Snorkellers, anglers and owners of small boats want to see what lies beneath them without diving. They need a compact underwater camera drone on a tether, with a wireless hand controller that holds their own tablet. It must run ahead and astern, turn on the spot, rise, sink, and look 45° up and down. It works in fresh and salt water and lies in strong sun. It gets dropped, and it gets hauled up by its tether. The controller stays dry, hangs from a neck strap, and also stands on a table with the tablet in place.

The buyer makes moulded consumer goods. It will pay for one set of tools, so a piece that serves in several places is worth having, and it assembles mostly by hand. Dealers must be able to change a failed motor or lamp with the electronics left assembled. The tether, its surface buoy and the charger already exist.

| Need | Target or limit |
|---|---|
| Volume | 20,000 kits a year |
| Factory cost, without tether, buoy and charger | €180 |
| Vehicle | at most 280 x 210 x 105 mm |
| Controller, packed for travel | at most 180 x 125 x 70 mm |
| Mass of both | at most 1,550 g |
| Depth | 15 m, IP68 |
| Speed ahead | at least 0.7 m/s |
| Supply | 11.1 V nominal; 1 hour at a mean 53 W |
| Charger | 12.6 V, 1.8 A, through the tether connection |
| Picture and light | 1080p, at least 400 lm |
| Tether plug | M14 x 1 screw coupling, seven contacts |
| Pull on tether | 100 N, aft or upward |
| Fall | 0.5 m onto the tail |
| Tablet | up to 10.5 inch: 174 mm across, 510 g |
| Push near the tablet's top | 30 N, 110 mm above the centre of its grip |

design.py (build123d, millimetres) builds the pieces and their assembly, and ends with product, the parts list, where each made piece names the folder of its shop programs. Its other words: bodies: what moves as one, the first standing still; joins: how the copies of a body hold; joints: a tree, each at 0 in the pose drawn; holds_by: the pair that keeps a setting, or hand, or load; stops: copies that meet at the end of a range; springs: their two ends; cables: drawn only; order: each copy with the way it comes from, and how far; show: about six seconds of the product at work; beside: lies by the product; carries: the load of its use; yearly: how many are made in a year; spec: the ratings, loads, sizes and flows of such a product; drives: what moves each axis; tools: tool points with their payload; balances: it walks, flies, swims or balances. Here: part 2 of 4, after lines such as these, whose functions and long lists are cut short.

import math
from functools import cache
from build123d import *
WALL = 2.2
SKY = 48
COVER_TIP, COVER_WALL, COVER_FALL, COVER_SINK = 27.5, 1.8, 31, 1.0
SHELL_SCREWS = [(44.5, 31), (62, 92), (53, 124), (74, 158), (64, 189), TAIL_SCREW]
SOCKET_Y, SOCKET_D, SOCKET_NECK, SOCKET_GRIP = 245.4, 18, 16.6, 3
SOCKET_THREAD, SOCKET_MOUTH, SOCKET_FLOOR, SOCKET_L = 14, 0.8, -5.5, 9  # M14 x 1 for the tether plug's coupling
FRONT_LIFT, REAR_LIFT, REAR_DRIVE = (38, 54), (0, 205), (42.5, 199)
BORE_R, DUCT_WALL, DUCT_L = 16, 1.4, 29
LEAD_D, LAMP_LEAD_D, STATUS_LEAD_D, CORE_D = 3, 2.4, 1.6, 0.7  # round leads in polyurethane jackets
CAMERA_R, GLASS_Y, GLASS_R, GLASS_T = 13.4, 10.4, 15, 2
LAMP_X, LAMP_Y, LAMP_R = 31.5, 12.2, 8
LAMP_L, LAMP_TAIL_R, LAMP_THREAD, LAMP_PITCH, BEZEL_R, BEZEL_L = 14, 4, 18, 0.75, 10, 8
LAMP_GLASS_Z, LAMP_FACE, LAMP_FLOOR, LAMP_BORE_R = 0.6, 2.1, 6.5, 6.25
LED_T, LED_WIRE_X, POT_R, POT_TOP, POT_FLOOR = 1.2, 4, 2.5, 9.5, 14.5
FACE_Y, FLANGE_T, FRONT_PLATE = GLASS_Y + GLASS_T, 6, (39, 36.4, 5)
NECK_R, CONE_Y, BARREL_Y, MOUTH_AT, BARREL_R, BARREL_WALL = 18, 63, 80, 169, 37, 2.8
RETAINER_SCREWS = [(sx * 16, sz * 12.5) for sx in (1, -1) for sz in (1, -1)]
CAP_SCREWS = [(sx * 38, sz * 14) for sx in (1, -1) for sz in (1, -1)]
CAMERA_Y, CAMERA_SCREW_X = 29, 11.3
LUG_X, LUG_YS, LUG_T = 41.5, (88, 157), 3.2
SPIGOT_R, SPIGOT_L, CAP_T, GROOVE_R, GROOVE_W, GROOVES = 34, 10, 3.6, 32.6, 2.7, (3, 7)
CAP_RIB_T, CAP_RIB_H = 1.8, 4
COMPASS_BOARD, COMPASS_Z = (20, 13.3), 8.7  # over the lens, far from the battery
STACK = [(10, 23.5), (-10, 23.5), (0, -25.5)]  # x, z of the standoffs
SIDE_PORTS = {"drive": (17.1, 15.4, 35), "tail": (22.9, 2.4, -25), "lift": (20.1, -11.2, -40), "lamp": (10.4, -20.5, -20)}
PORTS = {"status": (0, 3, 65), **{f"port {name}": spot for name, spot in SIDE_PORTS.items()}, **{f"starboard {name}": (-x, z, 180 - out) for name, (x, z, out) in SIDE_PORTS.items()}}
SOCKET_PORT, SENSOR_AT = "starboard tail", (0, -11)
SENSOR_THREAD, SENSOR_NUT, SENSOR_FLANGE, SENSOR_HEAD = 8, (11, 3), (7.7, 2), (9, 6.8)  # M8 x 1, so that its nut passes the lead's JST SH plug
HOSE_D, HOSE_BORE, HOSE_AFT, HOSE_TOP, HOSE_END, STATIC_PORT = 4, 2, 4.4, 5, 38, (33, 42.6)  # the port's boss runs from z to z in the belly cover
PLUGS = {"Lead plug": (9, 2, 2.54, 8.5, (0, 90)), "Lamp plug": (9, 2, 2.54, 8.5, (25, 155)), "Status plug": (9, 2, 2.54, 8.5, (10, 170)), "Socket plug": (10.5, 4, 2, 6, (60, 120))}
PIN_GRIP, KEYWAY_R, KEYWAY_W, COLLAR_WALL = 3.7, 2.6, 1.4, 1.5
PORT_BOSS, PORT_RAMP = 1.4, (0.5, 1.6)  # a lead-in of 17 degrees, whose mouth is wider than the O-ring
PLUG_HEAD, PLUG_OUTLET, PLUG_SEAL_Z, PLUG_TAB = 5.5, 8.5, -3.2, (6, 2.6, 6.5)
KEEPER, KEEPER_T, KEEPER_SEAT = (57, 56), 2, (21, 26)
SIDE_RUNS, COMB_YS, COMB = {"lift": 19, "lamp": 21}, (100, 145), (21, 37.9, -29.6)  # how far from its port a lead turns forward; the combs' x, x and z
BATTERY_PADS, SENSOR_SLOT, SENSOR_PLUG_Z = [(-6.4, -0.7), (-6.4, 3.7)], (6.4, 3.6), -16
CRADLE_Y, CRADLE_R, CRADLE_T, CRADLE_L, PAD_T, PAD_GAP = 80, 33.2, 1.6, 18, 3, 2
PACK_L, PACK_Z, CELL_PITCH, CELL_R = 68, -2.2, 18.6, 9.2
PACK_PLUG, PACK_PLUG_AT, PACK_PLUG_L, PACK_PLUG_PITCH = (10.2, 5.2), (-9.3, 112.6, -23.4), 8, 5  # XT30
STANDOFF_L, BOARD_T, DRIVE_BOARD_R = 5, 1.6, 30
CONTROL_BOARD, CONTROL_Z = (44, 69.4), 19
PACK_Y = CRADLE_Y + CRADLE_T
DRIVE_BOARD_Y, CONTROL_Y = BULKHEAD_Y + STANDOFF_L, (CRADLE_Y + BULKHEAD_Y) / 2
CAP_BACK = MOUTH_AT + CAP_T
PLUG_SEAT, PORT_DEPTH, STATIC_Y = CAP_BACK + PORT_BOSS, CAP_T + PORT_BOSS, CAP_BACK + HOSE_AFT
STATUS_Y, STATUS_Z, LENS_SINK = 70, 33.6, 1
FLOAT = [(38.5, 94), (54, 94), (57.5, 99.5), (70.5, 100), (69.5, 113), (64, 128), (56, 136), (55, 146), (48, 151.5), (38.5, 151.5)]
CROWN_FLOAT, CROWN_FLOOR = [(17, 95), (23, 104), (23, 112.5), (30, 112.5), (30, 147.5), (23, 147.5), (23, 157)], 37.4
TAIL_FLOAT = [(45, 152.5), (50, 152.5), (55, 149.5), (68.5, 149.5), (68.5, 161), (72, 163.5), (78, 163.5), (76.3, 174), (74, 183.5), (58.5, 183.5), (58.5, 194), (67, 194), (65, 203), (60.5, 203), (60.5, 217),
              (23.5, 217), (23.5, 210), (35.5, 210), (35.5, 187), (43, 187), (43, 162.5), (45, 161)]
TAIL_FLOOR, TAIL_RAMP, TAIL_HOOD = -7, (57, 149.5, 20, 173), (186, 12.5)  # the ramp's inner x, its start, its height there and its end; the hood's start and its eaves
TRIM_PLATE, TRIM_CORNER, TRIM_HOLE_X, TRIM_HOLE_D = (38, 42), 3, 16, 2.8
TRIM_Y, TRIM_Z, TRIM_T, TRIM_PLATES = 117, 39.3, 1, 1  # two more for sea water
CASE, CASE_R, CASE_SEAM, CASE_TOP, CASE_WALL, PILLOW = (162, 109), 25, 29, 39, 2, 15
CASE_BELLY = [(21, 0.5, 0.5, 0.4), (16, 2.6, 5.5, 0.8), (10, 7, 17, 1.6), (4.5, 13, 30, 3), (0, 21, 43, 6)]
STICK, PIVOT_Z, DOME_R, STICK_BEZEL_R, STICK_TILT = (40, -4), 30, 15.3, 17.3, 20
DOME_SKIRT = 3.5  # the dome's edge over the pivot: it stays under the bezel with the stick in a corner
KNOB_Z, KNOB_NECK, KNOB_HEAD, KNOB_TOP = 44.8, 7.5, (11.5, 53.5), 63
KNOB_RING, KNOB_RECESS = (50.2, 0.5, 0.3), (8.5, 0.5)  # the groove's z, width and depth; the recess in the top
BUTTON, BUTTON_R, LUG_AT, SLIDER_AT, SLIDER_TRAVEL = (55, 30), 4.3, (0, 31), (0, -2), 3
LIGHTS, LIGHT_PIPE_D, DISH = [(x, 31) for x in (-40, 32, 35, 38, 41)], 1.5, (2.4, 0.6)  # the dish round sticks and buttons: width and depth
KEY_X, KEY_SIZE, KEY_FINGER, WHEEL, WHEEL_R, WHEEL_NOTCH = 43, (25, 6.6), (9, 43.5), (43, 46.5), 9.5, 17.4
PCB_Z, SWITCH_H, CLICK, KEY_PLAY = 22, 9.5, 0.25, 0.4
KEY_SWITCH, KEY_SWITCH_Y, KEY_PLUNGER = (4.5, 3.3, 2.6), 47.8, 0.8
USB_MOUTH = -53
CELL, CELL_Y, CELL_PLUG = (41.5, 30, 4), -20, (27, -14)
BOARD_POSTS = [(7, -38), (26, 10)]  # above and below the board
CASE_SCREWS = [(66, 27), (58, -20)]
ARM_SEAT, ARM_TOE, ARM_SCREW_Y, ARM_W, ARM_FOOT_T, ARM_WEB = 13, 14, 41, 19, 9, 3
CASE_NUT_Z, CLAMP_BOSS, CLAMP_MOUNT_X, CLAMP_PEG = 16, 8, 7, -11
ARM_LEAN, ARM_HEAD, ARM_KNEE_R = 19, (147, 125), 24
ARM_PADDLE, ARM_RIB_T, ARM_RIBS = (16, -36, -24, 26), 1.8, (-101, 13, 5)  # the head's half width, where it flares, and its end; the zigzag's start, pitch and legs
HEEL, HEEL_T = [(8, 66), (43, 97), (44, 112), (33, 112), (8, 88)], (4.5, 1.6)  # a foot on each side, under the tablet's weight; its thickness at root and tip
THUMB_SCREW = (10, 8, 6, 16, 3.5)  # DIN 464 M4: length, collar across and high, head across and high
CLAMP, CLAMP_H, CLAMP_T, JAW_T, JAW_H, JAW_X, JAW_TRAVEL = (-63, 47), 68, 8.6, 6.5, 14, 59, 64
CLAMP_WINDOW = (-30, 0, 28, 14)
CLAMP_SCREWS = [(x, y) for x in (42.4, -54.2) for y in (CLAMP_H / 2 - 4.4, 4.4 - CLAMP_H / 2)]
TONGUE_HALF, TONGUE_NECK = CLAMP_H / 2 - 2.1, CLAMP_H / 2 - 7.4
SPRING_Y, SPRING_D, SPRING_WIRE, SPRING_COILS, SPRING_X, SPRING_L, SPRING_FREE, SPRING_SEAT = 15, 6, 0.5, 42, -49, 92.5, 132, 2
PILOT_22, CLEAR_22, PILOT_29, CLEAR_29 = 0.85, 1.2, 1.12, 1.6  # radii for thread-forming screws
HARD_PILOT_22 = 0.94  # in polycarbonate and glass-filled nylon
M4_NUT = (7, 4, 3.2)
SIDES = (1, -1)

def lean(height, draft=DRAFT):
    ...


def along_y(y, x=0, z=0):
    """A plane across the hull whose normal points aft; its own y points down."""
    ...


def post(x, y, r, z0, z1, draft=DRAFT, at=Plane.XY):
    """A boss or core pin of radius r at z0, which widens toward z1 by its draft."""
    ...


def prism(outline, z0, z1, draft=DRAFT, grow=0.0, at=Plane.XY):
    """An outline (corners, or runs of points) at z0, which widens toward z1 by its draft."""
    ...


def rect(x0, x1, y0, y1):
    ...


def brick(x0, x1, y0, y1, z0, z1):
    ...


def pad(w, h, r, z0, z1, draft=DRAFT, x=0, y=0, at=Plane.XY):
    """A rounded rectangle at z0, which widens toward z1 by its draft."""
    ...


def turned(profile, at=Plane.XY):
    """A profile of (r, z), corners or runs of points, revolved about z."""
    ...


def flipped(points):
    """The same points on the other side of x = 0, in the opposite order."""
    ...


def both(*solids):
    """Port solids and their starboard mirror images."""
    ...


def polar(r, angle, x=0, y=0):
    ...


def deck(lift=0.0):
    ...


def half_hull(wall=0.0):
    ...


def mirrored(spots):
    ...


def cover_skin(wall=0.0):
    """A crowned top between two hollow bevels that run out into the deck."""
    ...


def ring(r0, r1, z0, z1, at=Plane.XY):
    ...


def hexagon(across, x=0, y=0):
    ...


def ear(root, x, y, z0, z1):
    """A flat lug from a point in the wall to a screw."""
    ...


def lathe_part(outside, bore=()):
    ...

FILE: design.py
def make_screw(d, length, head_d, head_h, point=0.0):
    """A pan head with a cross recess; thread-forming screws have a point."""
    tip = [(0.2, -length), (d / 2, point - length)] if point else [(d / 2 - 0.24, -length), (d / 2, 0.24 - length)]
    with BuildPart() as screw:
        add(turned([(0, -length), *tip, (d / 2, 0), (head_d / 2, 0), [(head_d / 2, 0.45 * head_h), (0.44 * head_d, 0.8 * head_h), (0.31 * head_d, head_h)], (0, head_h)]))
        with Locations((0, 0, head_h)):
            Box(0.55 * head_d, 0.12 * head_d, 1.2 * head_h, mode=Mode.SUBTRACT)
            Box(0.12 * head_d, 0.55 * head_d, 1.2 * head_h, mode=Mode.SUBTRACT)
    return screw.part


def make_socket_screw(d, length, head_d, key):
    with BuildPart() as screw:
        add(turned([(0, -length), (d / 2 - 0.24, -length), (d / 2, 0.24 - length), (d / 2, 0), (head_d / 2, 0), (head_d / 2, 0.9 * d), (head_d / 2 - 0.15, d), (0, d)]))
        add(prism(hexagon(key), d, 0.45 * d, 0), mode=Mode.SUBTRACT)
    return screw.part


def make_o_ring(bore, cord):
    with BuildPart() as seal:
        Torus((bore + cord) / 2, cord / 2)
    return seal.part


# ---------------------------------------------------------------- dry housing
ACROSS = along_y(0)


def housing_room():
    """What the long slide forms: the inside of barrel, cone and neck, less the camera's two bosses and the compass board's rails."""
    mouth_r, wall_y = BARREL_R - BARREL_WALL, FACE_Y + 3
    front_r = mouth_r - lean(MOUTH_AT - CRADLE_Y, 0.55)
    with BuildPart() as room:
        add(turned([(0, wall_y), (NECK_R - 3, wall_y), (NECK_R - 2.5, CONE_Y + 1), (front_r - 1.6, BARREL_Y - 1.2), (front_r - 1.55, CRADLE_Y), (front_r, CRADLE_Y), (mouth_r, MOUTH_AT - 1.2),
                    (mouth_r + 0.6, MOUTH_AT), (0, MOUTH_AT)], ACROSS))
        add([post(side * CAMERA_SCREW_X, 0, 2.2, CAMERA_Y, wall_y - 1, at=ACROSS) for side in SIDES], mode=Mode.SUBTRACT)
        add([post(side * CAMERA_SCREW_X, 0, HARD_PILOT_22 + 0.03, CAMERA_Y, CAMERA_Y - 5.6, -0.55, ACROSS) for side in SIDES])
        half, under, over = COMPASS_BOARD[0] / 2, -COMPASS_Z, -COMPASS_Z - BOARD_T
        add(both(prism(rect(half - 1.5, NECK_R, over - 2.6, under + 1.3), CAMERA_Y - 0.5, wall_y - 1, 0.55, at=ACROSS)), mode=Mode.SUBTRACT)
        add(prism(rect(-half - 0.1, half + 0.1, over - 0.1, under + 0.03), wall_y, CAMERA_Y, 0.55, at=ACROSS))
    return room.part


def cap_outline(y0, y1, draft):
    """The round flange with an ear on either side."""
    x, z = CAP_SCREWS[0]
    return [post(0, 0, BARREL_R, y0, y1, draft, ACROSS), pad(2 * x + 7, 2 * z + 7, 3.5, y0, y1, draft, at=ACROSS)]


def parted(half, y0, y1):
    """A block that draws both ways from the seam."""
    return prism(rect(-half, half, y0, y1), 0, 30, -0.6) + prism(rect(-half, half, y0, y1), 0, -30, -0.6)


def side_run(name):
    """x and z of a lead that runs forward beside the housing."""
    x, z, out = SIDE_PORTS[name]
    return polar(SIDE_RUNS[name], out, x, z)


def lead_comb(y):
    """Two slots that are open downward; the lower shell shuts them."""
    x0, x1, low = COMB
    with BuildPart() as comb:
        add(prism(rect(x0, x1, y - 0.7, y + 0.7), low, 0, 0.55))
        for name, d in (("lift", LEAD_D), ("lamp", LAMP_LEAD_D)):
            x, z = side_run(name)
            add(prism(rect(x - d / 2 - 0.05, x + d / 2 + 0.05, y - 2, y + 2), z + d / 2 + 0.1, low - 1, 0.55), mode=Mode.SUBTRACT)
    return comb.part


@cache
def make_housing():
    with BuildPart() as housing:
        add(turned([(0, FACE_Y + 1), (NECK_R, FACE_Y + 1), (NECK_R, CONE_Y), (BARREL_R - 0.7, BARREL_Y), (BARREL_R, MOUTH_AT - FLANGE_T), (BARREL_R, MOUTH_AT), (0, MOUTH_AT)], ACROSS))
        add(pad(*FRONT_PLATE, FACE_Y, FACE_Y + FLANGE_T + 1, 0, at=ACROSS) & parted(FRONT_PLATE[0] / 2 - 0.02, FACE_Y - 2, FACE_Y + FLANGE_T))
        add(cap_outline(MOUTH_AT - FLANGE_T - 1, MOUTH_AT, 0)[1] & parted(CAP_SCREWS[0][0] + 3.48, MOUTH_AT - FLANGE_T, MOUTH_AT + 2))
        add([ear((side * (BARREL_R - 1), y), side * LUG_X, y, -LUG_T / 2, LUG_T / 2) for y in LUG_YS for side in SIDES])
        add(both(*(lead_comb(y) for y in COMB_YS)))
        add(housing_room(), mode=Mode.SUBTRACT)
        add(post(0, 0, 8.5, FACE_Y - 1, FACE_Y + 4, 0, ACROSS), mode=Mode.SUBTRACT)
        add(ring(11.5, 13.6, FACE_Y - 1, FACE_Y + 1.15, ACROSS), mode=Mode.SUBTRACT)  # groove for O-ring 23 x 1.5
        add([post(x, z, HARD_PILOT_22, FACE_Y, FACE_Y + FLANGE_T, 0, ACROSS) for x, z in RETAINER_SCREWS], mode=Mode.SUBTRACT)
        add([post(x, z, HARD_PILOT_22, MOUTH_AT - FLANGE_T, MOUTH_AT, 0, ACROSS) for x, z in CAP_SCREWS], mode=Mode.SUBTRACT)
    return housing.part


def make_window_retainer():
    front = GLASS_Y - 1.5
    with BuildPart() as retainer:
        add(pad(*FRONT_PLATE[:1], FRONT_PLATE[1] - 2, FRONT_PLATE[2], FACE_Y, front, -1, at=ACROSS))
        add(turned([(0, front), (CAMERA_R, front), (CAMERA_R - 0.1, GLASS_Y), (GLASS_R + 0.1, GLASS_Y), (GLASS_R + 0.15, FACE_Y), (0, FACE_Y)], ACROSS), mode=Mode.SUBTRACT)
        add([post(x, z, CLEAR_22, front, FACE_Y, 0, ACROSS) for x, z in RETAINER_SCREWS], mode=Mode.SUBTRACT)
    return retainer.part


def port_frame(name):
    """On a port's boss: z points aft, and x the way that the lead leaves."""
    x, z, out = PORTS[name]
    u, v = polar(1, out)
    return Plane((x, PLUG_SEAT, z), x_dir=(u, 0, v), z_dir=(0, 1, 0))


def plug_kind(name):
    return "Socket plug" if name == SOCKET_PORT else "Status plug" if name == "status" else "Lamp plug" if "lamp" in name else "Lead plug"


def port_r(name):
    return PLUGS[plug_kind(name)][0] / 2


def nose_length(kind):
    """From the head's seat to the end of a plug whose contacts take PIN_GRIP of their header's pins."""
    return PLUG_SEAT - (DRIVE_BOARD_Y + BOARD_T + PLUGS[kind][3] - PIN_GRIP)


def keyed_nose(kind, z1, grow=0.0):
    """Round, with two keyways: they turn a plug to its header, and bar it from another kind's, before the pins are reached."""
    bore, *_, keyways = PLUGS[kind]
    z0, half = -nose_length(kind), KEYWAY_W / 2 - grow
    with BuildPart() as nose:
        add(post(0, 0, bore / 2 - 1 + grow, z0, z1, 0.55))
        add([prism(rect(KEYWAY_R + grow, bore, -half, half), z1, z0, 0.55, at=Plane.XY.rotated((0, 0, angle))) for angle in keyways], mode=Mode.SUBTRACT)
    return nose.part


def port_bores():
    flare, ramp = PORT_RAMP
    bores = [turned([(0, -PORT_DEPTH), (r, -PORT_DEPTH), (r + lean(PORT_DEPTH - ramp, 0.55), -ramp), (r + flare, 0), (0, 0)], port_frame(name)) for name in PORTS for r in [port_r(name)]]
    return bores + [port_frame(name) * keyed_nose(plug_kind(name), -PORT_DEPTH, 0.12) for name in PORTS]


@cache
def cap_blank():
    """The cap as moulded, before its spigot is turned."""
    tip, boss_y, rib_y = MOUTH_AT - SPIGOT_L, DRIVE_BOARD_Y + BOARD_T, MOUTH_AT - CAP_RIB_H
    sensor, hub = along_y(0, *SENSOR_AT), PORTS["status"][:2]
    # Inside, a collar guides each plug, and ribs through the collars carry the water's pressure out to the spigot
    with BuildPart() as ribs:
        for name, (x, z) in {"top": (0, SPIGOT_R), **{name: spot[:2] for name, spot in PORTS.items() if name != "status"}}.items():
            along = Plane((hub[0], 0, hub[1]), x_dir=(x - hub[0], 0, z - hub[1]), z_dir=(0, 1, 0))
            add(prism(rect(math.dist(hub, (x, z)) if "lamp" in name else 4, 2 * SPIGOT_R, -CAP_RIB_T / 2, CAP_RIB_T / 2), rib_y, MOUTH_AT, at=along))
        add([post(0, 0, port_r(name) + COLLAR_WALL, -PORT_DEPTH - CAP_RIB_H, -PORT_DEPTH, at=port_frame(name)) for name in PORTS])
        add(post(0, 0, SPIGOT_R - 2, rib_y, MOUTH_AT, 0, ACROSS), mode=Mode.INTERSECT)
    with BuildPart() as cap:
        add(cap_outline(MOUTH_AT, CAP_BACK, -1))
        add(ribs.part)
        add(turned([(SPIGOT_R - 3, tip), (SPIGOT_R + 0.3, tip), (SPIGOT_R + 0.4, MOUTH_AT), (SPIGOT_R - 3.1, MOUTH_AT)], ACROSS))
        add([post(x, -z, 3.2, boss_y, MOUTH_AT, at=ACROSS) for x, z in STACK])
        add([post(x, -z, 1.75, boss_y, MOUTH_AT, -0.55, ACROSS) for x, z in STACK], mode=Mode.SUBTRACT)  # for heat-set M2.5 inserts
        add([post(0, 0, port_r(name) + PORT_RAMP[0] + 1, 0, -PORT_BOSS, at=port_frame(name)) for name in PORTS])
        add(port_bores(), mode=Mode.SUBTRACT)
        add([post(0, 0, SENSOR_THREAD / 2 + 0.1, MOUTH_AT, CAP_BACK, at=sensor), ring(5, 7.1, CAP_BACK - 1.15, CAP_BACK, sensor)], mode=Mode.SUBTRACT)  # groove for O-ring 10 x 1.5
        add([post(x, z, CLEAR_22, MOUTH_AT, CAP_BACK, at=ACROSS) for x, z in CAP_SCREWS], mode=Mode.SUBTRACT)
    return cap.part


def make_housing_cap():
    tip = MOUTH_AT - SPIGOT_L
    with BuildPart() as cap:
        add(cap_blank())
        add(turned([(SPIGOT_R - 0.6, tip - 0.1), (SPIGOT_R + 1, tip - 0.1), (SPIGOT_R + 1, MOUTH_AT), (SPIGOT_R, MOUTH_AT), (SPIGOT_R, tip + 0.7)], ACROSS), mode=Mode.SUBTRACT)
        add([ring(GROOVE_R, SPIGOT_R + 1, tip + at - GROOVE_W / 2, tip + at + GROOVE_W / 2, ACROSS) for at in GROOVES], mode=Mode.SUBTRACT)  # for O-rings 65 x 2
    return cap.part


def make_plug(kind):
    """Comes moulded onto its lead, with a beaded tab to hold it by. It seals in a port of the cap, and its contacts meet a header on the drive board. Its own z points aft from the head's seat."""
    bore, rows, pitch, *_ = PLUGS[kind]
    r, root, head, front = bore / 2 - 0.05, bore / 2 - 1.17, bore / 2 + PORT_RAMP[0] + 0.6, 0.2 - PORT_DEPTH
    width, bead, top = *PLUG_TAB[:2], PLUG_HEAD + PLUG_TAB[2]
    with BuildPart() as plug:
        add(turned([(0, front), (r - 0.3, front), (r, front + 0.3), (r, PLUG_SEAL_Z - 1), (root, PLUG_SEAL_Z - 1), (root, PLUG_SEAL_Z + 1), (r, PLUG_SEAL_Z + 1), (r, 0),
                    (head, 0), (head, PLUG_HEAD - 0.5), (head - 0.5, PLUG_HEAD), (0, PLUG_HEAD)]))
        add([keyed_nose(kind, front), post(0, PLUG_HEAD / 2, 2.3, 0, PLUG_OUTLET, -2, Plane.YZ)])
        add([pad(width, bead - 0.8, 0.4, PLUG_HEAD, top - bead / 2, 0), post(0, top - bead / 2, bead / 2, -width / 2, width / 2, 0, Plane.YZ)])
        with Locations((0, 0, -nose_length(kind))):
            with GridLocations(pitch, pitch, rows, 2):
                Box(0.45 * pitch, 0.45 * pitch, 2 * (PIN_GRIP + 0.8), mode=Mode.SUBTRACT)
    return plug.part


def keeper_slots():
    """Widest toward the plugs, so that they find the tabs."""
    return [pad(PLUG_TAB[0] + 0.8, PLUG_TAB[1] + 0.6, 0.6, KEEPER_T, 0, 5, at=Plane((-u, v, 0)).rotated((0, 0, -out))) for u, v, out in PORTS.values()]


def make_plug_keeper():
    """Goes over the plugs' tabs and lies behind their heads; the shells' gussets stand in its notches. Its own y points up."""
    (w, h), (x, z) = KEEPER, KEEPER_SEAT
    with BuildPart() as keeper:
        add(pad(w, h, 2, 0, KEEPER_T, -1))
        add(keeper_slots(), mode=Mode.SUBTRACT)
        add(both(*(prism(rect(x - 0.85, x + 0.85, side * (z - 0.15), side * h), 0, KEEPER_T, 1) for side in SIDES)), mode=Mode.SUBTRACT)
    return keeper.part


def make_cradle():
    """One at each end of the battery; their rails take the control board. Its own z runs from the bulkhead toward the cells."""
    w, h, top = 2 * CELL_PITCH + 2 * CELL_R + 0.5, CELL_PITCH + 2 * CELL_R + 0.5, CRADLE_T + CRADLE_L
    with BuildPart() as cradle:
        add(post(0, 0, CRADLE_R, 0, CRADLE_T, 0))
        add(pad(w + 3, h + 3, CELL_R + 1.6, CRADLE_T, top, -0.6, y=PACK_Z))
        add(both(prism(rect(20, CONTROL_BOARD[0] / 2 + 1.7, 15.5, CONTROL_Z + BOARD_T + 1.5), CRADLE_T, 8, -0.6)))
        add(pad(w, h, CELL_R + 0.1, CRADLE_T, top + 1, 0.6, y=PACK_Z), mode=Mode.SUBTRACT)
        add(prism(rect(-CONTROL_BOARD[0] / 2 - 0.2, CONTROL_BOARD[0] / 2 + 0.2, CONTROL_Z, CONTROL_Z + BOARD_T + 0.25), CRADLE_T, top, 0.6), mode=Mode.SUBTRACT)
        with BuildSketch():
            with Locations((0, 28.5)):
                RectangleRounded(13, 15, 2)  # way for the ribbon and the camera's leads
            with Locations((0, PACK_Z)):
                RectangleRounded(30, 22, 4)  # saves weight, and leaves the leads room to bend
            with Locations(*mirrored([(14, -29.5)])):
                RectangleRounded(7, 12, 2)  # way for the battery's leads
            with Locations(*STACK):
                Circle(1.4)
        extrude(amount=CRADLE_T, mode=Mode.SUBTRACT)
    return cradle.part


def make_battery():
    """Six 18650 cells in a sleeve, with strips, protection board and thermistor at their ends, and an XT30 socket underneath."""
    (w, h), (x, y, z) = PACK_PLUG, PACK_PLUG_AT
    with BuildPart() as pack:
        with BuildSketch():
            with GridLocations(CELL_PITCH, CELL_PITCH, 3, 2):
                Circle(CELL_R)
            RectangleRounded(2 * CELL_PITCH + 3, CELL_PITCH + 3, 1)
        extrude(amount=PACK_L)
        add(pad(w, h + 3, 1, y - PACK_Y - 10, y - PACK_Y, 0, -x, z - PACK_Z + 1.5))
        add(pad(w - 1.6, h - 1.4, 1, y - PACK_Y - 6, y - PACK_Y, 0, -x, z - PACK_Z), mode=Mode.SUBTRACT)
    return pack.part


def make_battery_plug():
    w, h = PACK_PLUG
    with BuildPart() as plug:
        add([pad(w, h, 1, 0, PACK_PLUG_L, 0), pad(w - 1.56, h - 1.36, 1.02, -5.5, 0, 0)])
        add([post(side * PACK_PLUG_PITCH / 2, 0, 0.95, -6, PACK_PLUG_L, 0) for side in SIDES], mode=Mode.SUBTRACT)
    return plug.part


def make_battery_pad():
    return make_pad(52, 33, PAD_T, 8)


def make_pad(w, h, t, r=1.5):
    with BuildPart() as sheet:
        with BuildSketch():
            RectangleRounded(w, h, r)
        extrude(amount=t)
    return sheet.part


def make_standoff():
    with BuildPart() as standoff:
        with BuildSketch():
            RegularPolygon(2.5, 6, major_radius=False)
        extrude(amount=STANDOFF_L)
        add(post(0, 0, 1.25, 0, -6, 0))
        add(post(0, 0, 1.25, STANDOFF_L, 1, 0), mode=Mode.SUBTRACT)
    return standoff.part


def make_drive_board():
    """Its headers face the cap; its own y points up."""
    with BuildPart() as board:
        with BuildSketch():
            Circle(DRIVE_BOARD_R)
            with Locations(SENSOR_AT):
                RectangleRounded(*SENSOR_SLOT, 1, mode=Mode.SUBTRACT)  # the depth sensor's plug passes to the far side
            with Locations(*STACK):
                Circle(1.35, mode=Mode.SUBTRACT)
        extrude(amount=BOARD_T)
    return board.part


def make_control_board():
    return make_pad(*CONTROL_BOARD, BOARD_T, 1)


def make_compass_board():
    """Slides into rails in the housing's neck, where the camera's board shuts it in."""
    return make_pad(*COMPASS_BOARD, BOARD_T, 1)


def make_camera_lens():
    """M12 lens and its holder."""
    with BuildPart() as lens:
        add(turned([(0, FACE_Y + 0.9), [(2, FACE_Y + 1), (3.2, FACE_Y + 1.3), (4.2, FACE_Y + 1.8)], (5.2, FACE_Y + 1.2), (6.6, FACE_Y + 1.2), (6.6, FACE_Y + 0.5), (8.2, FACE_Y + 0.5), (8.2, 17), (6, 17), (6, 21),
                    (7.5, 21), (7.5, 25), (0, 25)], ACROSS))
        add(brick(-8, 8, 25, CAMERA_Y, -8, 8))
    return lens.part


def make_camera_boards():
    """The sensor's board, round with two flats, and the encoder's board with its heat sink."""
    with BuildPart() as boards:
        add(post(0, 0, 14.4, CAMERA_Y, CAMERA_Y + 1.6, 0, ACROSS) & brick(-15, 15, CAMERA_Y - 1, CAMERA_Y + 2, -10.4, 10.4))
        add([post(side * CAMERA_SCREW_X, 0, CLEAR_22, CAMERA_Y - 1, CAMERA_Y + 2, 0, ACROSS) for side in SIDES], mode=Mode.SUBTRACT)
        add(brick(-0.8, 0.8, CAMERA_Y + 1.6, 68, -13, 13))
        add([brick(0.8, 2.5, 40, 58, -8, 8), brick(-4, -0.8, 62, 68, 2, 12), *(brick(2.5, 6, 40, 58, z - 0.5, z + 0.5) for z in (-7.5, -4.5, -1.5, 1.5, 4.5, 7.5))])
    return boards.part


def make_depth_sensor():
    """Its own z points aft from its seat on the cap, and its barb points down."""
    (flange_r, flange_t), (across, top) = SENSOR_FLANGE, SENSOR_HEAD
    barb, r = Plane((0, 0, HOSE_AFT), z_dir=(0, -1, 0)), HOSE_BORE / 2
    with BuildPart() as sensor:
        add([post(0, 0, SENSOR_THREAD / 2, 0, -CAP_T - SENSOR_NUT[1] - 1.2, 0), post(0, 0, flange_r, 0, flange_t, 0), prism(hexagon(across), flange_t, top, 0)])
        add(turned([(0, 4), (r + 0.1, 4), (r + 0.1, HOSE_TOP + 3), (r + 0.3, HOSE_TOP + 3), (r - 0.1, HOSE_TOP + 6), (0, HOSE_TOP + 6)], barb))
        add(post(0, 0, 0.55, 0, HOSE_TOP + 7, 0, barb), mode=Mode.SUBTRACT)
    return sensor.part


def make_nut(across, bore, height):
    with BuildPart() as nut:
        with BuildSketch():
            RegularPolygon(across / 2, 6, major_radius=False)
            Circle(bore / 2, mode=Mode.SUBTRACT)
        extrude(amount=height)
    return nut.part


def make_socket():
    """Seven contacts, six round one, inside the thread that the tether plug's coupling screws into. Its own z points aft from the seat."""
    r, bore = SOCKET_D / 2, SOCKET_THREAD / 2
    with BuildPart() as socket:
        add(turned([(0, -SOCKET_L), (SOCKET_NECK / 2, -SOCKET_L), (SOCKET_NECK / 2, 0), (r, 0), (r, 1.2), (r - 0.4, 1.6), (bore + 0.6, 1.6), (bore, SOCKET_MOUTH), (bore, SOCKET_FLOOR),
                    (5, SOCKET_FLOOR), (5, 0.6), (0, 0.6)]))
        flange = brick(-11.5, 11.5, -9, 9, -SOCKET_GRIP - 2.5, -SOCKET_GRIP + 0.1) + brick(-9.3, 9.3, -8, 8, -SOCKET_GRIP, -SOCKET_GRIP + 0.7)
        add(flange - post(0, 0, bore + 0.5, -SOCKET_L, 0, 0))  # keyed
        add([post(*polar(3.2, 60 * k), 0.95, -4, 1, 0) for k in range(6)] + [post(0, 0, 0.95, -4, 1, 0), post(0, -5.3, 1.1, -2, 1, 0)], mode=Mode.SUBTRACT)
    return socket.part


def make_status_lamp():
    with BuildPart() as lamp:
        add(pad(6, 9, 1, STATUS_Z - 2.6, STATUS_Z, 0, y=STATUS_Y))
    return lamp.part


def make_float():
    """Closed-cell foam between housing and intake; turned over, it fits the other side."""
    with BuildPart() as half:
        add(prism(FLOAT, 0, 40, -1))
        add(deck(-WALL - 0.1), mode=Mode.INTERSECT)
        add(post(*SHELL_SCREWS[2], 4.7, 0, 40, 1), mode=Mode.SUBTRACT)
    with BuildPart() as foam:
        add([half.part, half.part.mirror(Plane.XY)])
    return foam.part


def make_crown_float():
    """Fills the top cover, where air would gather."""
    with BuildPart() as foam:
        add(prism(CROWN_FLOAT + flipped(CROWN_FLOAT), CROWN_FLOOR, SKY, -1))
        add(cover_skin(COVER_WALL + 0.1), mode=Mode.INTERSECT)
    return foam.part


def tail_ramp():
    """Leads the upper half of the intake's water down under the tail float."""
    x, start, height, end = TAIL_RAMP
    with BuildPart() as ramp:
        add(prism([(start - 1, TAIL_FLOOR - 1), (start - 1, height), (start + 2, height), (end, TAIL_FLOOR - 1)], x - 2, 100, 0, at=Plane.YZ))
        add(prism(rect(x, 100, start - 5, end + 5), TAIL_FLOOR - 1, height + 1, -2), mode=Mode.INTERSECT)
    return ramp.part


def tail_hood():
    """The room under the tail float's end, which arches over the drive duct."""
    start, eaves = TAIL_HOOD
    with BuildPart() as room:
        add([post(REAR_DRIVE[0], 0, BORE_R + 1.9, start - 1, 230, 0, ACROSS), brick(20, 70, start - 1, 230, -20, eaves)])
        add(prism(rect(20, 70, start, 230), TAIL_FLOOR - 1, 30, -2), mode=Mode.INTERSECT)
    return room.part


def make_port_tail_float():
    with BuildPart() as foam:
        add(prism(TAIL_FLOAT, TAIL_FLOOR, 40, -1))
        add(half_hull(WALL + 0.1) + brick(0, 100, 0, 250, TAIL_FLOOR, 0), mode=Mode.INTERSECT)
        add([tail_ramp(), tail_hood()], mode=Mode.SUBTRACT)
    return foam.part


def make_starboard_tail_float():
    with BuildPart() as foam:
        add(make_port_tail_float())
        mirror(about=Plane.YZ, mode=Mode.REPLACE)
    return foam.part


def make_trim_plate():
    """Each takes 11 g off the vehicle's lift."""
    with BuildPart() as plate:
        with BuildSketch():
            RectangleRounded(*TRIM_PLATE, TRIM_CORNER)
            with Locations(*mirrored([(TRIM_HOLE_X, 0)])):
                Circle(TRIM_HOLE_D / 2, mode=Mode.SUBTRACT)
        extrude(amount=TRIM_T)
    return plate.part


# ---------------------------------------------------------------- lamps: z points aft from the seat in the nose
LAMP_BEZEL = ([(LAMP_R - 0.35, -1.2), (LAMP_R - 0.05, -0.9), (LAMP_R - 0.05, 0), (BEZEL_R, 0), (BEZEL_R, BEZEL_L - 0.3), (BEZEL_R - 0.3, BEZEL_L)],
              [(7.1, -1.2), (7.1, LAMP_GLASS_Z), (8.6, LAMP_GLASS_Z), (8.6, 2.85), (LAMP_THREAD / 2, 2.85), (LAMP_THREAD / 2, BEZEL_L)])

LAMP_BODY = ([(7.1, LAMP_FACE), (7.1, LAMP_FACE + 0.75), (8.5, LAMP_FACE + 0.75), (LAMP_THREAD / 2, LAMP_FACE + 1.25), (LAMP_THREAD / 2, BEZEL_L - 0.5), (8.5, BEZEL_L), (6.5, BEZEL_L + 2), (6.5, LAMP_L - 0.4),
              (LAMP_TAIL_R, LAMP_L - 0.4), (LAMP_TAIL_R, LAMP_L + 2.2), (LAMP_TAIL_R - 0.4, LAMP_L + 2.6)],
             [(LAMP_BORE_R, LAMP_FACE), (LAMP_BORE_R, LAMP_FLOOR), (LED_WIRE_X + 0.8, LAMP_FLOOR), (POT_R, POT_TOP), (POT_R, POT_FLOOR), (LAMP_LEAD_D / 2, POT_FLOOR + 0.75), (LAMP_LEAD_D / 2, LAMP_L + 2.6)])


def make_lamp_bezel():
    with BuildPart() as bezel:
        add(lathe_part(*LAMP_BEZEL))
    return bezel.part


def make_lamp_body():
    """The lead fills the hole in the tail and so dams the resin; its cores spread in the cone behind the LED."""
    with BuildPart() as body:
        add(lathe_part(*LAMP_BODY))
    return body.part


def make_lamp_potting():
    with BuildPart() as resin:
        add(ring(LAMP_LEAD_D / 2, POT_R - 0.02, POT_TOP, POT_FLOOR))
    return resin.part


def make_lamp_led():
    """The cores come through two holes to the pads on its face."""
    with BuildPart() as led:
        add(post(0, 0, LAMP_BORE_R - 0.15, LAMP_FLOOR - LED_T, LAMP_FLOOR, 0))
        add(brick(-1.7, 1.7, -1.7, 1.7, LAMP_FLOOR - LED_T - 1, LAMP_FLOOR - LED_T))
        add([post(side * LED_WIRE_X, 0, CORE_D, LAMP_FACE, LAMP_FLOOR, 0) for side in SIDES], mode=Mode.SUBTRACT)
    return led.part


def make_reflector():
    """A thin cone with a rim: the solder joints lie in the hollow behind it."""
    foot = LAMP_FLOOR - LED_T
    with BuildPart() as reflector:
        add(turned([(5.7, LAMP_FACE), (LAMP_BORE_R - 0.1, LAMP_FACE), (LAMP_BORE_R - 0.1, foot), (5.6, foot), (5.6, LAMP_FACE + 0.7), (3, foot - 0.2), (3, foot), (2.6, foot), (2.6, foot - 0.4)]))
    return reflector.part


# ---------------------------------------------------------------- controller
PCB_TOP, CASE_CEILING, CASE_BACK = PCB_Z + BOARD_T, CASE_TOP - CASE_WALL, CASE[1] / 2
BUTTON_BRIM, SLIDER_BRIM = CASE_CEILING - PCB_TOP - SWITCH_H - KEY_PLAY, CASE_CEILING - PCB_TOP - KEY_PLAY
# The back wall leans in, and its corner begins beside the shoulder keys: their play is taken from its nearest point
KEY_WALL = CASE_BACK - CASE_WALL - CASE_BELLY[0][3] - 0.05
KEY_BRIM, KEY_FACE = (y - KEY_SWITCH_Y - KEY_PLUNGER for y in (KEY_WALL - KEY_PLAY, CASE_BACK + 1.9))
KEY_BRIM_T, KEY_Z = 1.15, PCB_TOP + KEY_SWITCH[1] / 2


def case_wire(z, side, front, back):
    wire = Wire.make_rect(CASE[0] - 2 * side, CASE[1] - front - back)
    return Pos(0, (front - back) / 2, z) * wire.fillet_2d(CASE_R - 0.55 * side, wire.vertices())


def top_skin(wall=0.0):
    """A flat face that rolls down to the seam."""
    angles = [math.radians(a) for a in (0, 20, 40, 58, 74, 88)]
    rise = CASE_TOP - CASE_SEAM - wall
    insets = [wall + (PILLOW - wall) * (1 - math.cos(a)) + 0.3 * math.sin(a) for a in angles]
    return Solid.make_loft([case_wire(CASE_SEAM + rise * math.sin(a) / math.sin(angles[-1]), i, i, i) for a, i in zip(angles, insets)])


def bottom_skin(wall=0.0):
    rows = [(z + wall * k / 4, side + wall * (1 + 0.05 * k), front + wall * (1 + 0.6 * min(k, 2) - 0.3 * max(k - 2, 0)), back + wall) for k, (z, side, front, back) in enumerate(CASE_BELLY)]
    band = Solid.make_loft([case_wire(CASE_SEAM, wall, wall, wall), case_wire(*rows[0])], ruled=True)
    return band + Solid.make_loft([case_wire(*row) for row in rows])


def dish(x, y, r):
    """A shallow seat whose rim blends into the case's face."""
    w, depth = DISH
    return turned([(0, -depth), [(r, -depth), (r + w / 2, -0.3 * depth), (r + w, 0.02)], (r + w, 1), (0, 1)], Plane((x, y, CASE_TOP)))


def make_controller_top():
    screws = mirrored(CASE_SCREWS)
    with BuildPart() as top:
        add(top_skin())
        add(top_skin(CASE_WALL), mode=Mode.SUBTRACT)
        # Bosses, and posts that hold down the board and the shoulder keys' fingers
        add([post(x, y, 2.3, PCB_TOP, CASE_CEILING + 0.6) for x, y in screws] + [post(x, y, 1.2, PCB_TOP, CASE_CEILING + 0.6) for x, y in mirrored(BOARD_POSTS)])
        add(both(*(post(KEY_X + side * KEY_FINGER[0], KEY_FINGER[1], 1.2, KEY_Z + 1.65, CASE_CEILING + 0.6) for side in SIDES)))
        add(both(dish(*STICK, STICK_BEZEL_R + 0.1), dish(*BUTTON, BUTTON_R + 0.2)), mode=Mode.SUBTRACT)
        add([post(x, y, PILOT_22 + 0.03, PCB_TOP, PCB_TOP + 9, -0.55) for x, y in screws], mode=Mode.SUBTRACT)
        with BuildSketch(Plane.XY.offset(CASE_CEILING - 1)):
            with Locations(*mirrored([STICK])):
                Circle(DOME_R)
            with Locations(*mirrored([BUTTON])):
                Circle(BUTTON_R + 0.2)
            with Locations(*LIGHTS):
                Circle(LIGHT_PIPE_D / 2)
            with Locations(SLIDER_AT):
                SlotOverall(10 + SLIDER_TRAVEL, 6.2)
            with Locations(LUG_AT):
                RectangleRounded(4.7, 6.7, 1)
        extrude(amount=4, mode=Mode.SUBTRACT)
    return top.part


def arm_pocket(grow=0.0):
    """A channel that keys the arm's foot, over room for two fingers on the thumb screw."""
    flank = [(ARM_W / 2 + 0.1 - lean(clamp_plane(ARM_SEAT).to_local_coords(Vector(0, y, ARM_SEAT)).Z, 0.55), y) for y in (ARM_TOE - 0.5, 70)]
    return prism(flank + flipped(flank), ARM_SEAT + grow, -1, 1.5, grow) + prism(rect(-22, 22, 29, 70), ARM_SEAT - 6 + grow, -1, 1.5, grow)


def nut_pocket(y, z0, z1):
    return prism(hexagon(M4_NUT[0] + 0.2, 0, y), z0, z1)


def key_notches():
    """Open at the seam: a shoulder key, and under it a thumb wheel."""
    x, z = KEY_X, KEY_Z
    return both(prism(rect(x - KEY_SIZE[0] / 2 - 0.2, x + KEY_SIZE[0] / 2 + 0.2, 50, 58), z - KEY_SIZE[1] / 2 - 0.2, CASE_SEAM + 3, 1),
                prism(rect(WHEEL[0] - WHEEL_NOTCH / 2, WHEEL[0] + WHEEL_NOTCH / 2, 50, 58), 16, PCB_Z + 0.2, 1))


def usb_port():
    """Round a micro-USB B socket."""
    return pad(8.2, 3.3, 1.2, -CASE_BACK + 3, -CASE_BACK - 4, 1, y=-PCB_TOP - 1.35, at=ACROSS)


def usb_bay():
    """The wall is thinned from inside, so that a plug reaches the socket."""
    return prism([(-CASE_BACK + 1, CASE_SEAM), (-CASE_BACK + 1.5, PCB_Z - 0.5), (-CASE_BACK + 4, PCB_Z - 0.5), (-CASE_BACK + 4, CASE_SEAM)], -10.4, 10.4, 0, at=Plane.YZ)


def case_wells(grow=0.0):
    return [post(x, y, 2.4 + grow, PCB_Z - 2 + grow, -1, 0.6) for x, y in mirrored(CASE_SCREWS)]


def case_tabs(inset):
    """Ribs that stand over the seam and locate the top."""
    x, y = CASE[0] / 2, CASE_BACK
    return [tab for s in SIDES for at in (-20, 20) for tab in (rect(s * (x - 3.8), s * (x - inset), at - 0.5, at + 0.5), rect(at - 0.5, at + 0.5, s * (y - 3.8), s * (y - inset)))]


def case_keel():
    """A rib over the side of the arm's pocket, which runs on under the cell."""
    x, top, low, front = ARM_W / 2 + 1.1, PCB_Z - 0.5, PCB_Z - CELL[2] - 1.5, CELL_Y + CELL[1] / 2
    profile = [(56, -1), (56, top), (front + 15, top), (front + 2, low), (-CASE_BACK, low), (-CASE_BACK, -1)]
    return prism(profile, x - 2, x + 2, 0, at=Plane.YZ) & prism(rect(x - 0.55, x + 0.55, -60, 60), top + 0.5, -2, 0.55)


def make_controller_bottom():
    screws = mirrored(CASE_SCREWS)
    with BuildPart() as room:
        add(bottom_skin(CASE_WALL))
        # Screw wells, the arm's pocket with its nut's boss and its ribs, two of which carry its leverage on to the front wall, and posts under the board
        add([post(x, y, 3.7, PCB_Z, -1, 0.6) for x, y in screws] + [arm_pocket(CASE_WALL), post(0, ARM_SCREW_Y, 5.8, PCB_Z - 0.5, ARM_SEAT)], mode=Mode.SUBTRACT)
        add(both(prism(rect(2.45, 3.55, ARM_TOE, 56), PCB_Z - 0.5, ARM_SEAT - 1.5, 0.55), case_keel()), mode=Mode.SUBTRACT)
        add([prism(tab, CASE_SEAM, -1, 0.55) for tab in case_tabs(0)], mode=Mode.SUBTRACT)
        add([post(x, y, 1.4, PCB_Z, -1) for x, y in mirrored([*BOARD_POSTS, STICK, (58, 42)])], mode=Mode.SUBTRACT)
    with BuildPart() as bottom:
        add(bottom_skin())
        add(room.part, mode=Mode.SUBTRACT)
        add([prism(tab, CASE_SEAM + 1.5, CASE_SEAM, 0) for tab in case_tabs(CASE_WALL + 0.35)])
        add([usb_bay(), arm_pocket(), usb_port(), *key_notches(), *case_wells()], mode=Mode.SUBTRACT)
        add([post(x, y, CLEAR_22, PCB_Z - 3, PCB_Z + 1, 0) for x, y in screws], mode=Mode.SUBTRACT)
        add([post(0, ARM_SCREW_Y, 2.2, ARM_SEAT - 1, PCB_Z, 0), nut_pocket(ARM_SCREW_Y, CASE_NUT_Z, PCB_Z)], mode=Mode.SUBTRACT)
    return bottom.part


def controller_board_outline():
    half = [(10, USB_MOUTH + 0.4), (10, -36), (22, -36), (30, -26), (66, -26), (72, -20), (72, 38), (60, 50)]
    return half + flipped(half)


def make_controller_board():
    with BuildPart() as board:
        with BuildSketch() as outline:
            Polygon(*controller_board_outline(), align=None)
            fillet(outline.vertices(), 2)
            with Locations(*mirrored(CASE_SCREWS)):
                Circle(CLEAR_22, mode=Mode.SUBTRACT)
        extrude(amount=BOARD_T)
    return board.part


def make_gimbal():
    """A sprung two-axis stick with a potentiometer on two sides; its own origin is the pivot."""
    low = PCB_TOP - PIVOT_Z
    with BuildPart() as gimbal:
        add([brick(-8, 8, -8, 8, low, 3.6), brick(8, 11, -4.5, 4.5, low, 3.6), brick(-4.5, 4.5, 8, 11, low, 3.6)])
        add([post(0, 0, 5.55, -6.05, 6.05, 0, Plane.YZ), brick(-6.05, 6.05, -4.6, 4.6, 0, 4)], mode=Mode.SUBTRACT)
    return gimbal.part


def make_gimbal_yoke():
    with BuildPart() as yoke:
        add(post(0, 0, 5.5, -6, 6, 0, Plane.YZ))
        Sphere(4.05, mode=Mode.SUBTRACT)
        add(brick(-4.6, 4.6, -2.05, 2.05, 1, 6), mode=Mode.SUBTRACT)
    return yoke.part


def make_gimbal_lever():
    with BuildPart() as lever:
        Sphere(4)
        add([post(0, 0, 2, 0, KNOB_Z - PIVOT_Z - 1.5, 0), post(0, 0, 1.5, 0, KNOB_Z - PIVOT_Z + 5, 0)])  # M3
    return lever.part


def make_stick_dome():
    top = KNOB_Z - PIVOT_Z
    with BuildPart() as shell:
        Sphere(DOME_R)
        add(brick(-20, 20, -20, 20, DOME_SKIRT, top), mode=Mode.INTERSECT)
        add(Solid.make_sphere(DOME_R - 1.3) & brick(-20, 20, -20, 20, 0, top - 1.5), mode=Mode.SUBTRACT)
        Cylinder(1.6, 50, mode=Mode.SUBTRACT)
    return shell.part


def make_stick_bezel():
    """Its own z starts at the case's face."""
    with BuildPart() as bezel:
        add(turned([(14.1, -CASE_WALL), (DOME_R - 0.05, -CASE_WALL), (DOME_R - 0.05, -DISH[1]), (STICK_BEZEL_R, -DISH[1]), [(STICK_BEZEL_R, 0.4), (14.5, 2), (11.2, 2.7)], (11.2, 1.9), (13.3, -0.3)]))
    return bezel.part


STICK_KNOB = [(KNOB_NECK / 2 - 0.3, KNOB_Z), (KNOB_NECK / 2, KNOB_Z + 0.3), (KNOB_NECK / 2, KNOB_HEAD[1]), (KNOB_HEAD[0] / 2 - 0.8, KNOB_HEAD[1]), (KNOB_HEAD[0] / 2, KNOB_HEAD[1] + 0.8),
              (KNOB_HEAD[0] / 2, KNOB_TOP - 0.8), (KNOB_HEAD[0] / 2 - 0.8, KNOB_TOP)]
KNOB_THREAD, KNOB_DRILLED = 6.5, 8.5


def make_stick_knob():
    z, width, depth = KNOB_RING
    with BuildPart() as knob:
        add(lathe_part(STICK_KNOB))
        add(turned([(0, KNOB_Z), (1.5, KNOB_Z), (1.5, KNOB_Z + KNOB_THREAD), (1.25, KNOB_Z + KNOB_THREAD), (1.25, KNOB_Z + KNOB_DRILLED), (0, KNOB_Z + KNOB_DRILLED + 0.75)]), mode=Mode.SUBTRACT)  # M3
        add([ring(KNOB_NECK / 2 - depth, KNOB_NECK, z, z + width), post(0, 0, KNOB_RECESS[0] / 2, KNOB_TOP - KNOB_RECESS[1], KNOB_TOP, 0)], mode=Mode.SUBTRACT)
    return knob.part


def make_key_switch():
    with BuildPart() as switch:
        add(brick(-3, 3, -3, 3, 0, 3.6))
        add([post(0, 0, 2.3, 2.2 - CLICK, 3, 0), post(0, 0, 1.8, 2.5, 4, 0)], mode=Mode.SUBTRACT)
    return switch.part


def make_key_plunger():
    with BuildPart() as plunger:
        add([post(0, 0, 2.25, 2.2, 3, 0), post(0, 0, 1.75, 3, SWITCH_H, 0)])
    return plunger.part


def make_button():
    """Its own z starts at the switch's plunger."""
    brim = BUTTON_BRIM
    with BuildPart() as button:
        add(turned([(0, 0), (1.1, 0), (1.2, brim + 2.7), (BUTTON_R - 1.3, brim + 2.7), (BUTTON_R - 1.2, brim - 1.2), (BUTTON_R + 1.3, brim - 1.2), (BUTTON_R + 1.3, brim), (BUTTON_R, brim),
                    [(BUTTON_R - 0.05, brim + 3.4), (BUTTON_R - 0.8, brim + 4.1), (1, brim + 4.4)], (0, brim + 4.4)]))
    return button.part


def make_shoulder_switch():
    """It lies on the board and is pushed from the side. Its own z starts at its face and points out of the case."""
    w, h, depth = KEY_SWITCH
    with BuildPart() as switch:
        add(brick(-w / 2, w / 2, -h / 2, h / 2, -depth, 0))
        add([brick(-1.55, 1.55, -1.05, 1.05, -1 - CLICK, -0.4), brick(-1.05, 1.05, -0.65, 0.65, -1, 1)], mode=Mode.SUBTRACT)
    return switch.part


def make_shoulder_plunger():
    with BuildPart() as plunger:
        add([brick(-1.5, 1.5, -1, 1, -1, -0.4), brick(-1, 1, -0.6, 0.6, -0.4, KEY_PLUNGER)])
    return plunger.part


def make_shoulder_key():
    """Two fingers between the board and the top's posts keep it from rocking. Its own z starts at the switch's plunger and points out of the case."""
    brim, back, root, (x, y) = KEY_BRIM, KEY_BRIM - KEY_BRIM_T, KEY_FACE - 1, KEY_FINGER
    with BuildPart() as key:
        add(pad(KEY_SIZE[0] + 3, KEY_SIZE[1], 1, back, brim, 0))
        add(pad(*KEY_SIZE, 2.5, brim, KEY_FACE, -1))
        fillet(key.edges().group_by(Axis.Z)[-1], 1)
        add(pad(KEY_SIZE[0] - 2.6, KEY_SIZE[1] - 2.6, 1.2, back, KEY_FACE - 1.4, -1), mode=Mode.SUBTRACT)
        add([prism(rect(-0.7, 0.7, -1, 1), 0, root), *both(prism(rect(x - 0.55, x + 0.55, -1.45, 1.45), y - 2 - KEY_SWITCH_Y - KEY_PLUNGER, root, 0.55))])
        add([prism(rect(at - 0.55, at + 0.55, -2.4, 2.4), back, root) for at in (-x, 0, x)])
    return key.part


def make_light_pipe():
    """Its own z starts at the case's face; it ends just over its lamp."""
    r, end = LIGHT_PIPE_D / 2, PCB_TOP + 1.2 - CASE_TOP
    with BuildPart() as pipe:
        add(lathe_part([(r - 0.05, end), (r - 0.05, -CASE_WALL), (r + 0.015, 0.3 - CASE_WALL), (r + 0.015, 0), (r + 0.25, 0), (r, 0.25)]))
    return pipe.part


def make_slide_switch():
    with BuildPart() as switch:
        add(brick(-5.8, 5.8, -2.2, 2.2, 0, 4))
        add([brick(-2 - SLIDER_TRAVEL / 2, 2 + SLIDER_TRAVEL / 2, -1.55, 1.55, 1.45, 3.05), brick(-3, 3, -1.05, 1.05, 3, 5)], mode=Mode.SUBTRACT)
    return switch.part


def make_switch_lever():
    with BuildPart() as lever:
        add([brick(-2, 2, -1.5, 1.5, 1.5, 3), brick(-1, 1, -1, 1, 3, 9)])
    return lever.part


def make_slider():
    """Keyed on the switch's lever, and shut in by the case. Its own z starts at the board's face."""
    brim = SLIDER_BRIM
    with BuildPart() as slider:
        add([pad(17, 8, 1, brim - 1, brim, 0), pad(9, 5.6, 2.7, brim, brim + 3.4, -1), pad(4.4, 4.4, 0.6, 6, brim - 1)])
        fillet(slider.edges().group_by(Axis.Z)[-1], 0.8)
        add([prism(rect(x - 0.4, x + 0.4, -1.6, 1.6), brim + 3.2, brim + 3.7, -10) for x in (-1.5, 0, 1.5)])
        add([prism(rect(-1.08, 1.08, -1.08, 1.08), 5, 9, 0), post(0, 0, 0.8, 9, brim + 1.8, -0.6)], mode=Mode.SUBTRACT)
    return slider.part


def make_wheel_encoder():
    with BuildPart() as encoder:
        add(brick(-5, 5, -4, 3.4, -2, 0))
        add([post(0, 0, 2.05, -1.35, -0.45, 0), post(0, 0, 1.25, -3, -1, 0)], mode=Mode.SUBTRACT)
    return encoder.part


def make_thumb_wheel():
    with BuildPart() as wheel:
        with BuildSketch(Plane.XY.offset(-5.5)):
            Circle(WHEEL_R)
            with PolarLocations(WHEEL_R + 0.2, 24):
                Circle(0.7, mode=Mode.SUBTRACT)
        extrude(amount=3.3)
        add([post(0, 0, 1.2, -3, -1, 0), post(0, 0, 2, -1.3, -0.5, 0)])
    return wheel.part


def make_usb_socket():
    with BuildPart() as socket:
        add(pad(7.5, 2.7, 0.9, USB_MOUTH + 5, USB_MOUTH, 0, y=-1.35, at=ACROSS))
        add(pad(6.9, 2.1, 0.7, USB_MOUTH + 4, USB_MOUTH - 1, 0, y=-1.35, at=ACROSS), mode=Mode.SUBTRACT)
        add(brick(-2.5, 2.5, USB_MOUTH + 0.6, USB_MOUTH + 4.1, 1.4, 2))
    return socket.part


def make_cell_socket():
    """With the cell's plug in it; its own origin is where the leads enter, on the board."""
    with BuildPart() as socket:
        add([brick(-3.95, 3.95, -7, -1, 0, 5.5), brick(-2.9, 2.9, -1, 0, 0.4, 4.6)])
        add([post(side, -2.4, 0.55, -4, 0, 0, ACROSS) for side in SIDES], mode=Mode.SUBTRACT)
    return socket.part


def make_lanyard_lug():
    """Its own z starts at the case's face."""
    with BuildPart() as lug:
        with BuildSketch(Plane.YZ):
            with Locations((0, 8.5)):
                SlotOverall(14, 8, rotation=90)
            with Locations((0, 9.8)):
                SlotOverall(6.6, 3.6, rotation=90, mode=Mode.SUBTRACT)
        extrude(amount=1.6, both=True)
        add(turned([(0, 0), (5, 0), [(5, 0.6), (3.6, 2.4), (2.7, 5.4)], (0, 5.4)]))
        add(pad(4.5, 6.5, 1, 0, 0.2 - CASE_WALL, 0))  # keyed in the case
        add(post(0, 0, HARD_PILOT_22, -CASE_WALL, 5, 0), mode=Mode.SUBTRACT)
    return lug.part


def arm_station(along, behind=0.0):
    """A point (y, z) of the arm's upright part: so far above the clamp's screw, and so far behind its front face."""
    s, c = math.sin(math.radians(ARM_LEAN)), math.cos(math.radians(ARM_LEAN))
    return ARM_HEAD[0] + along * s + behind * c, ARM_HEAD[1] + along * c - behind * s


def arm_face(behind, radius):
    """The arm's line from its toe to its head, so far behind the face that the pilot sees, with a knee of that radius."""
    z, turn = ARM_SEAT - behind, 90 - ARM_LEAN
    head_y, head_z = arm_station(0, behind)
    start = head_y - (head_z - z) * math.tan(math.radians(ARM_LEAN)) - radius * math.tan(math.radians(turn / 2))
    return [(ARM_TOE, z)], [polar(radius, turn * k / 4 - 90, start, z + radius) for k in range(5)], [arm_station(ARM_PADDLE[3] + 3, behind)]


def arm_band(front, back):
    """All that lies between two of these lines."""
    (a, knee, b), (c, heel, e) = arm_face(front, ARM_KNEE_R + front), arm_face(back, ARM_KNEE_R + back)
    return prism([a, knee, b, e, heel[::-1], c], -20, 20, 0, at=Plane.YZ)


def arm_plan(inset=0.0, draft=0.55):
    """The arm as the pilot sees it, square to the clamp: it flares into a paddle behind the clamp, and narrows toward its toe by the draft."""
    (half, start, flared, end), behind = ARM_PADDLE, 100
    side = [(ARM_W / 2, -200), (ARM_W / 2, start), (half, flared), (half, end)]
    return prism(side + flipped(side), -behind, 110, -draft, lean(behind, draft) - inset, clamp_plane(ARM_SEAT))


def arm_rib(a, b, depth):
    """Behind the web, between two points (x, height over the clamp's screw)."""
    along = Plane(clamp_plane().location * Pos(*a) * Rot(0, 0, math.degrees(math.atan2(b[1] - a[1], b[0] - a[0]))))
    return prism(rect(0, math.dist(a, b), -ARM_RIB_T / 2, ARM_RIB_T / 2), -depth, 0.5 - ARM_WEB, at=along)


def heel_wedge():
    """All that lies under the top of the heel's feet, which thin toward their tips."""
    (_, root), _, (_, tip), *_ = HEEL
    return prism([(root, -1), (root, HEEL_T[0]), (tip, HEEL_T[1]), (tip + 10, -1)], -60, 60, 0, at=Plane.YZ)


def arm_blank():
    """A channel that is open behind and below. Zigzag ribs keep it from twisting, and its flanges run on round the head."""
    (half, start, flared, end), (low, pitch, legs), foot = ARM_PADDLE, ARM_RIBS, ARM_SEAT - ARM_FOOT_T
    zigzag = [((ARM_W / 2 - 2) * (-1) ** k, low + k * pitch) for k in range(legs + 1)] + [((half - 2) * (-1) ** (legs + 1), flared)]
    with BuildPart() as room:
        add(arm_band(ARM_WEB, ARM_SEAT + 2) & arm_plan(ARM_WEB, 1.1))
        # The toe's wall, the ribs, and a cross in the head round the thumb screw's collar
        add([brick(-10, 10, 0, ARM_TOE + 2.5, -5, ARM_SEAT), *(arm_rib(a, b, ARM_SEAT - 1) for a, b in zip(zigzag, zigzag[1:]))], mode=Mode.SUBTRACT)
        add([arm_rib((side * (half - 2), end - 10), (-side * (half - 2), 10 - end), ARM_FOOT_T - 1) for side in SIDES], mode=Mode.SUBTRACT)
        add(post(0, 0, THUMB_SCREW[1] / 2 + 0.4 + ARM_RIB_T, 1 - ARM_FOOT_T, 0, at=clamp_plane()), mode=Mode.SUBTRACT)
        add(post(0, 0, THUMB_SCREW[1] / 2 + 0.3, -ARM_WEB, -ARM_SEAT, at=clamp_plane()))
    with BuildPart() as arm:
        add(arm_band(0, ARM_SEAT) & arm_plan())
        face = arm_band(-1, 0.01)
        fillet([e for e in arm.edges() if abs((e @ 0.5).X) > 6 and face.distance_to(e @ 0.5) < 0.001], 2.2)
        add(both(prism(HEEL, 0, HEEL_T[0], 0) & heel_wedge()))
        add(room.part, mode=Mode.SUBTRACT)
        # The flanges stand back under the heads of both thumb screws
        add(prism([(0, -2), (ARM_SCREW_Y + 30, -2), (ARM_SCREW_Y + 9, foot), (0, foot)], -20, 20, 0, at=Plane.YZ), mode=Mode.SUBTRACT)
        add(prism([arm_station(start, ARM_SEAT + 1), arm_station(-10, ARM_FOOT_T - 0.3), arm_station(end + 5, ARM_FOOT_T - 0.3), arm_station(end + 5, ARM_SEAT + 1)], -20, 20, 0, at=Plane.YZ), mode=Mode.SUBTRACT)
        add([post(0, y, r, 1, -ARM_WEB - 1, 0, clamp_plane()) for y, r in ((0, 2.25), (CLAMP_PEG, 2.1))], mode=Mode.SUBTRACT)  # for the clamp's screw and its peg
        add([post(side * 6, -70, 0.9, -0.5, 0.4, -30, clamp_plane()) for side in SIDES])
    return arm.part


def clamp_plane(behind=0.0):
    """x to the right, y up the arm, z toward the pilot."""
    return Plane((0, *arm_station(0, behind)), x_dir=(1, 0, 0), z_dir=(0, -math.cos(math.radians(ARM_LEAN)), math.sin(math.radians(ARM_LEAN))))


def make_holder_arm():
    with BuildPart() as arm:
        add(arm_blank())
        add(post(0, ARM_SCREW_Y, 2.25, 0, ARM_SEAT + 1, 0), mode=Mode.SUBTRACT)  # for the case's screw
    return arm.part


def make_thumb_screw():
    length, collar, rise, head, height = THUMB_SCREW
    with BuildPart() as screw:
        with BuildSketch(Plane.XY.offset(rise)):
            Circle(head / 2)
            with PolarLocations(head / 2 + 0.2, 20):
                Circle(0.7, mode=Mode.SUBTRACT)
        extrude(amount=height)
        add([post(0, 0, collar / 2, 0, rise, 0), post(0, 0, 2, 0, -length, 0)])  # M4
    return screw.part


def clamp_window(grow=0.0):
    x, y, w, h = CLAMP_WINDOW
    return pad(w + 2 * grow, h + 2 * grow, 3 + grow, -15, 1, 0, x, y)


def jaw(x0, x1, wall=0.0):
    """A rounded bar that stands out from the clamp's face."""
    with BuildPart() as bar:
        add(pad(x1 - x0 - 2 * wall, CLAMP_H - 2 * wall, 2.4 - wall, -CLAMP_T - wall, JAW_H - wall, -0.6, (x0 + x1) / 2))
        fillet(bar.edges().group_by(Axis.Z)[-1], 2 - wall)
    return bar.part


def clamp_mouth():
    return prism(rect(CLAMP[1] - 3, CLAMP[1] + 1, -TONGUE_NECK - 0.4, TONGUE_NECK + 0.4), -CLAMP_T - 1, -2, -0.6)


def make_clamp_body():
    """Its own z = 0 is the face that the tablet lies on."""
    x0, x1 = CLAMP
    with BuildPart() as room:
        add([pad(x1 - x0 - 3.4, CLAMP_H - 3.4, 0.9, -CLAMP_T - 1, -2, -0.6, (x0 + x1) / 2), jaw(x0, x0 + JAW_T, 1.6), clamp_mouth()])
        # Screw bosses and the springs' seats
        add([prism(rect(x - 2.3, x + (3.6 if x > 0 else 2.3), math.copysign(TONGUE_NECK + 0.8, y), math.copysign(CLAMP_H / 2 - 0.7, y)), -CLAMP_T, 0, 0.6) for x, y in CLAMP_SCREWS], mode=Mode.SUBTRACT)
        add([prism(rect(SPRING_X + SPRING_L, SPRING_X + SPRING_L + SPRING_SEAT, s * SPRING_Y - 2.8, s * SPRING_Y + 2.8), -1.9, 0.1 - CLAMP_T, -0.6) for s in SIDES], mode=Mode.SUBTRACT)
    with BuildPart() as body:
        add(pad(x1 - x0 - 0.2, CLAMP_H - 0.2, 2.3, -CLAMP_T, 0, -0.6, (x0 + x1) / 2))
        add(jaw(x0, x0 + JAW_T))
        add([room.part, clamp_window()], mode=Mode.SUBTRACT)
        add([post(x, y, PILOT_22 + 0.03, -CLAMP_T, -CLAMP_T + 6, -0.55) for x, y in CLAMP_SCREWS], mode=Mode.SUBTRACT)
        add([pad(2.6, 22, 0.6, JAW_H - 3, JAW_H + 1, 0, x0 + JAW_T / 2, s * 16) for s in SIDES], mode=Mode.SUBTRACT)
    return body.part
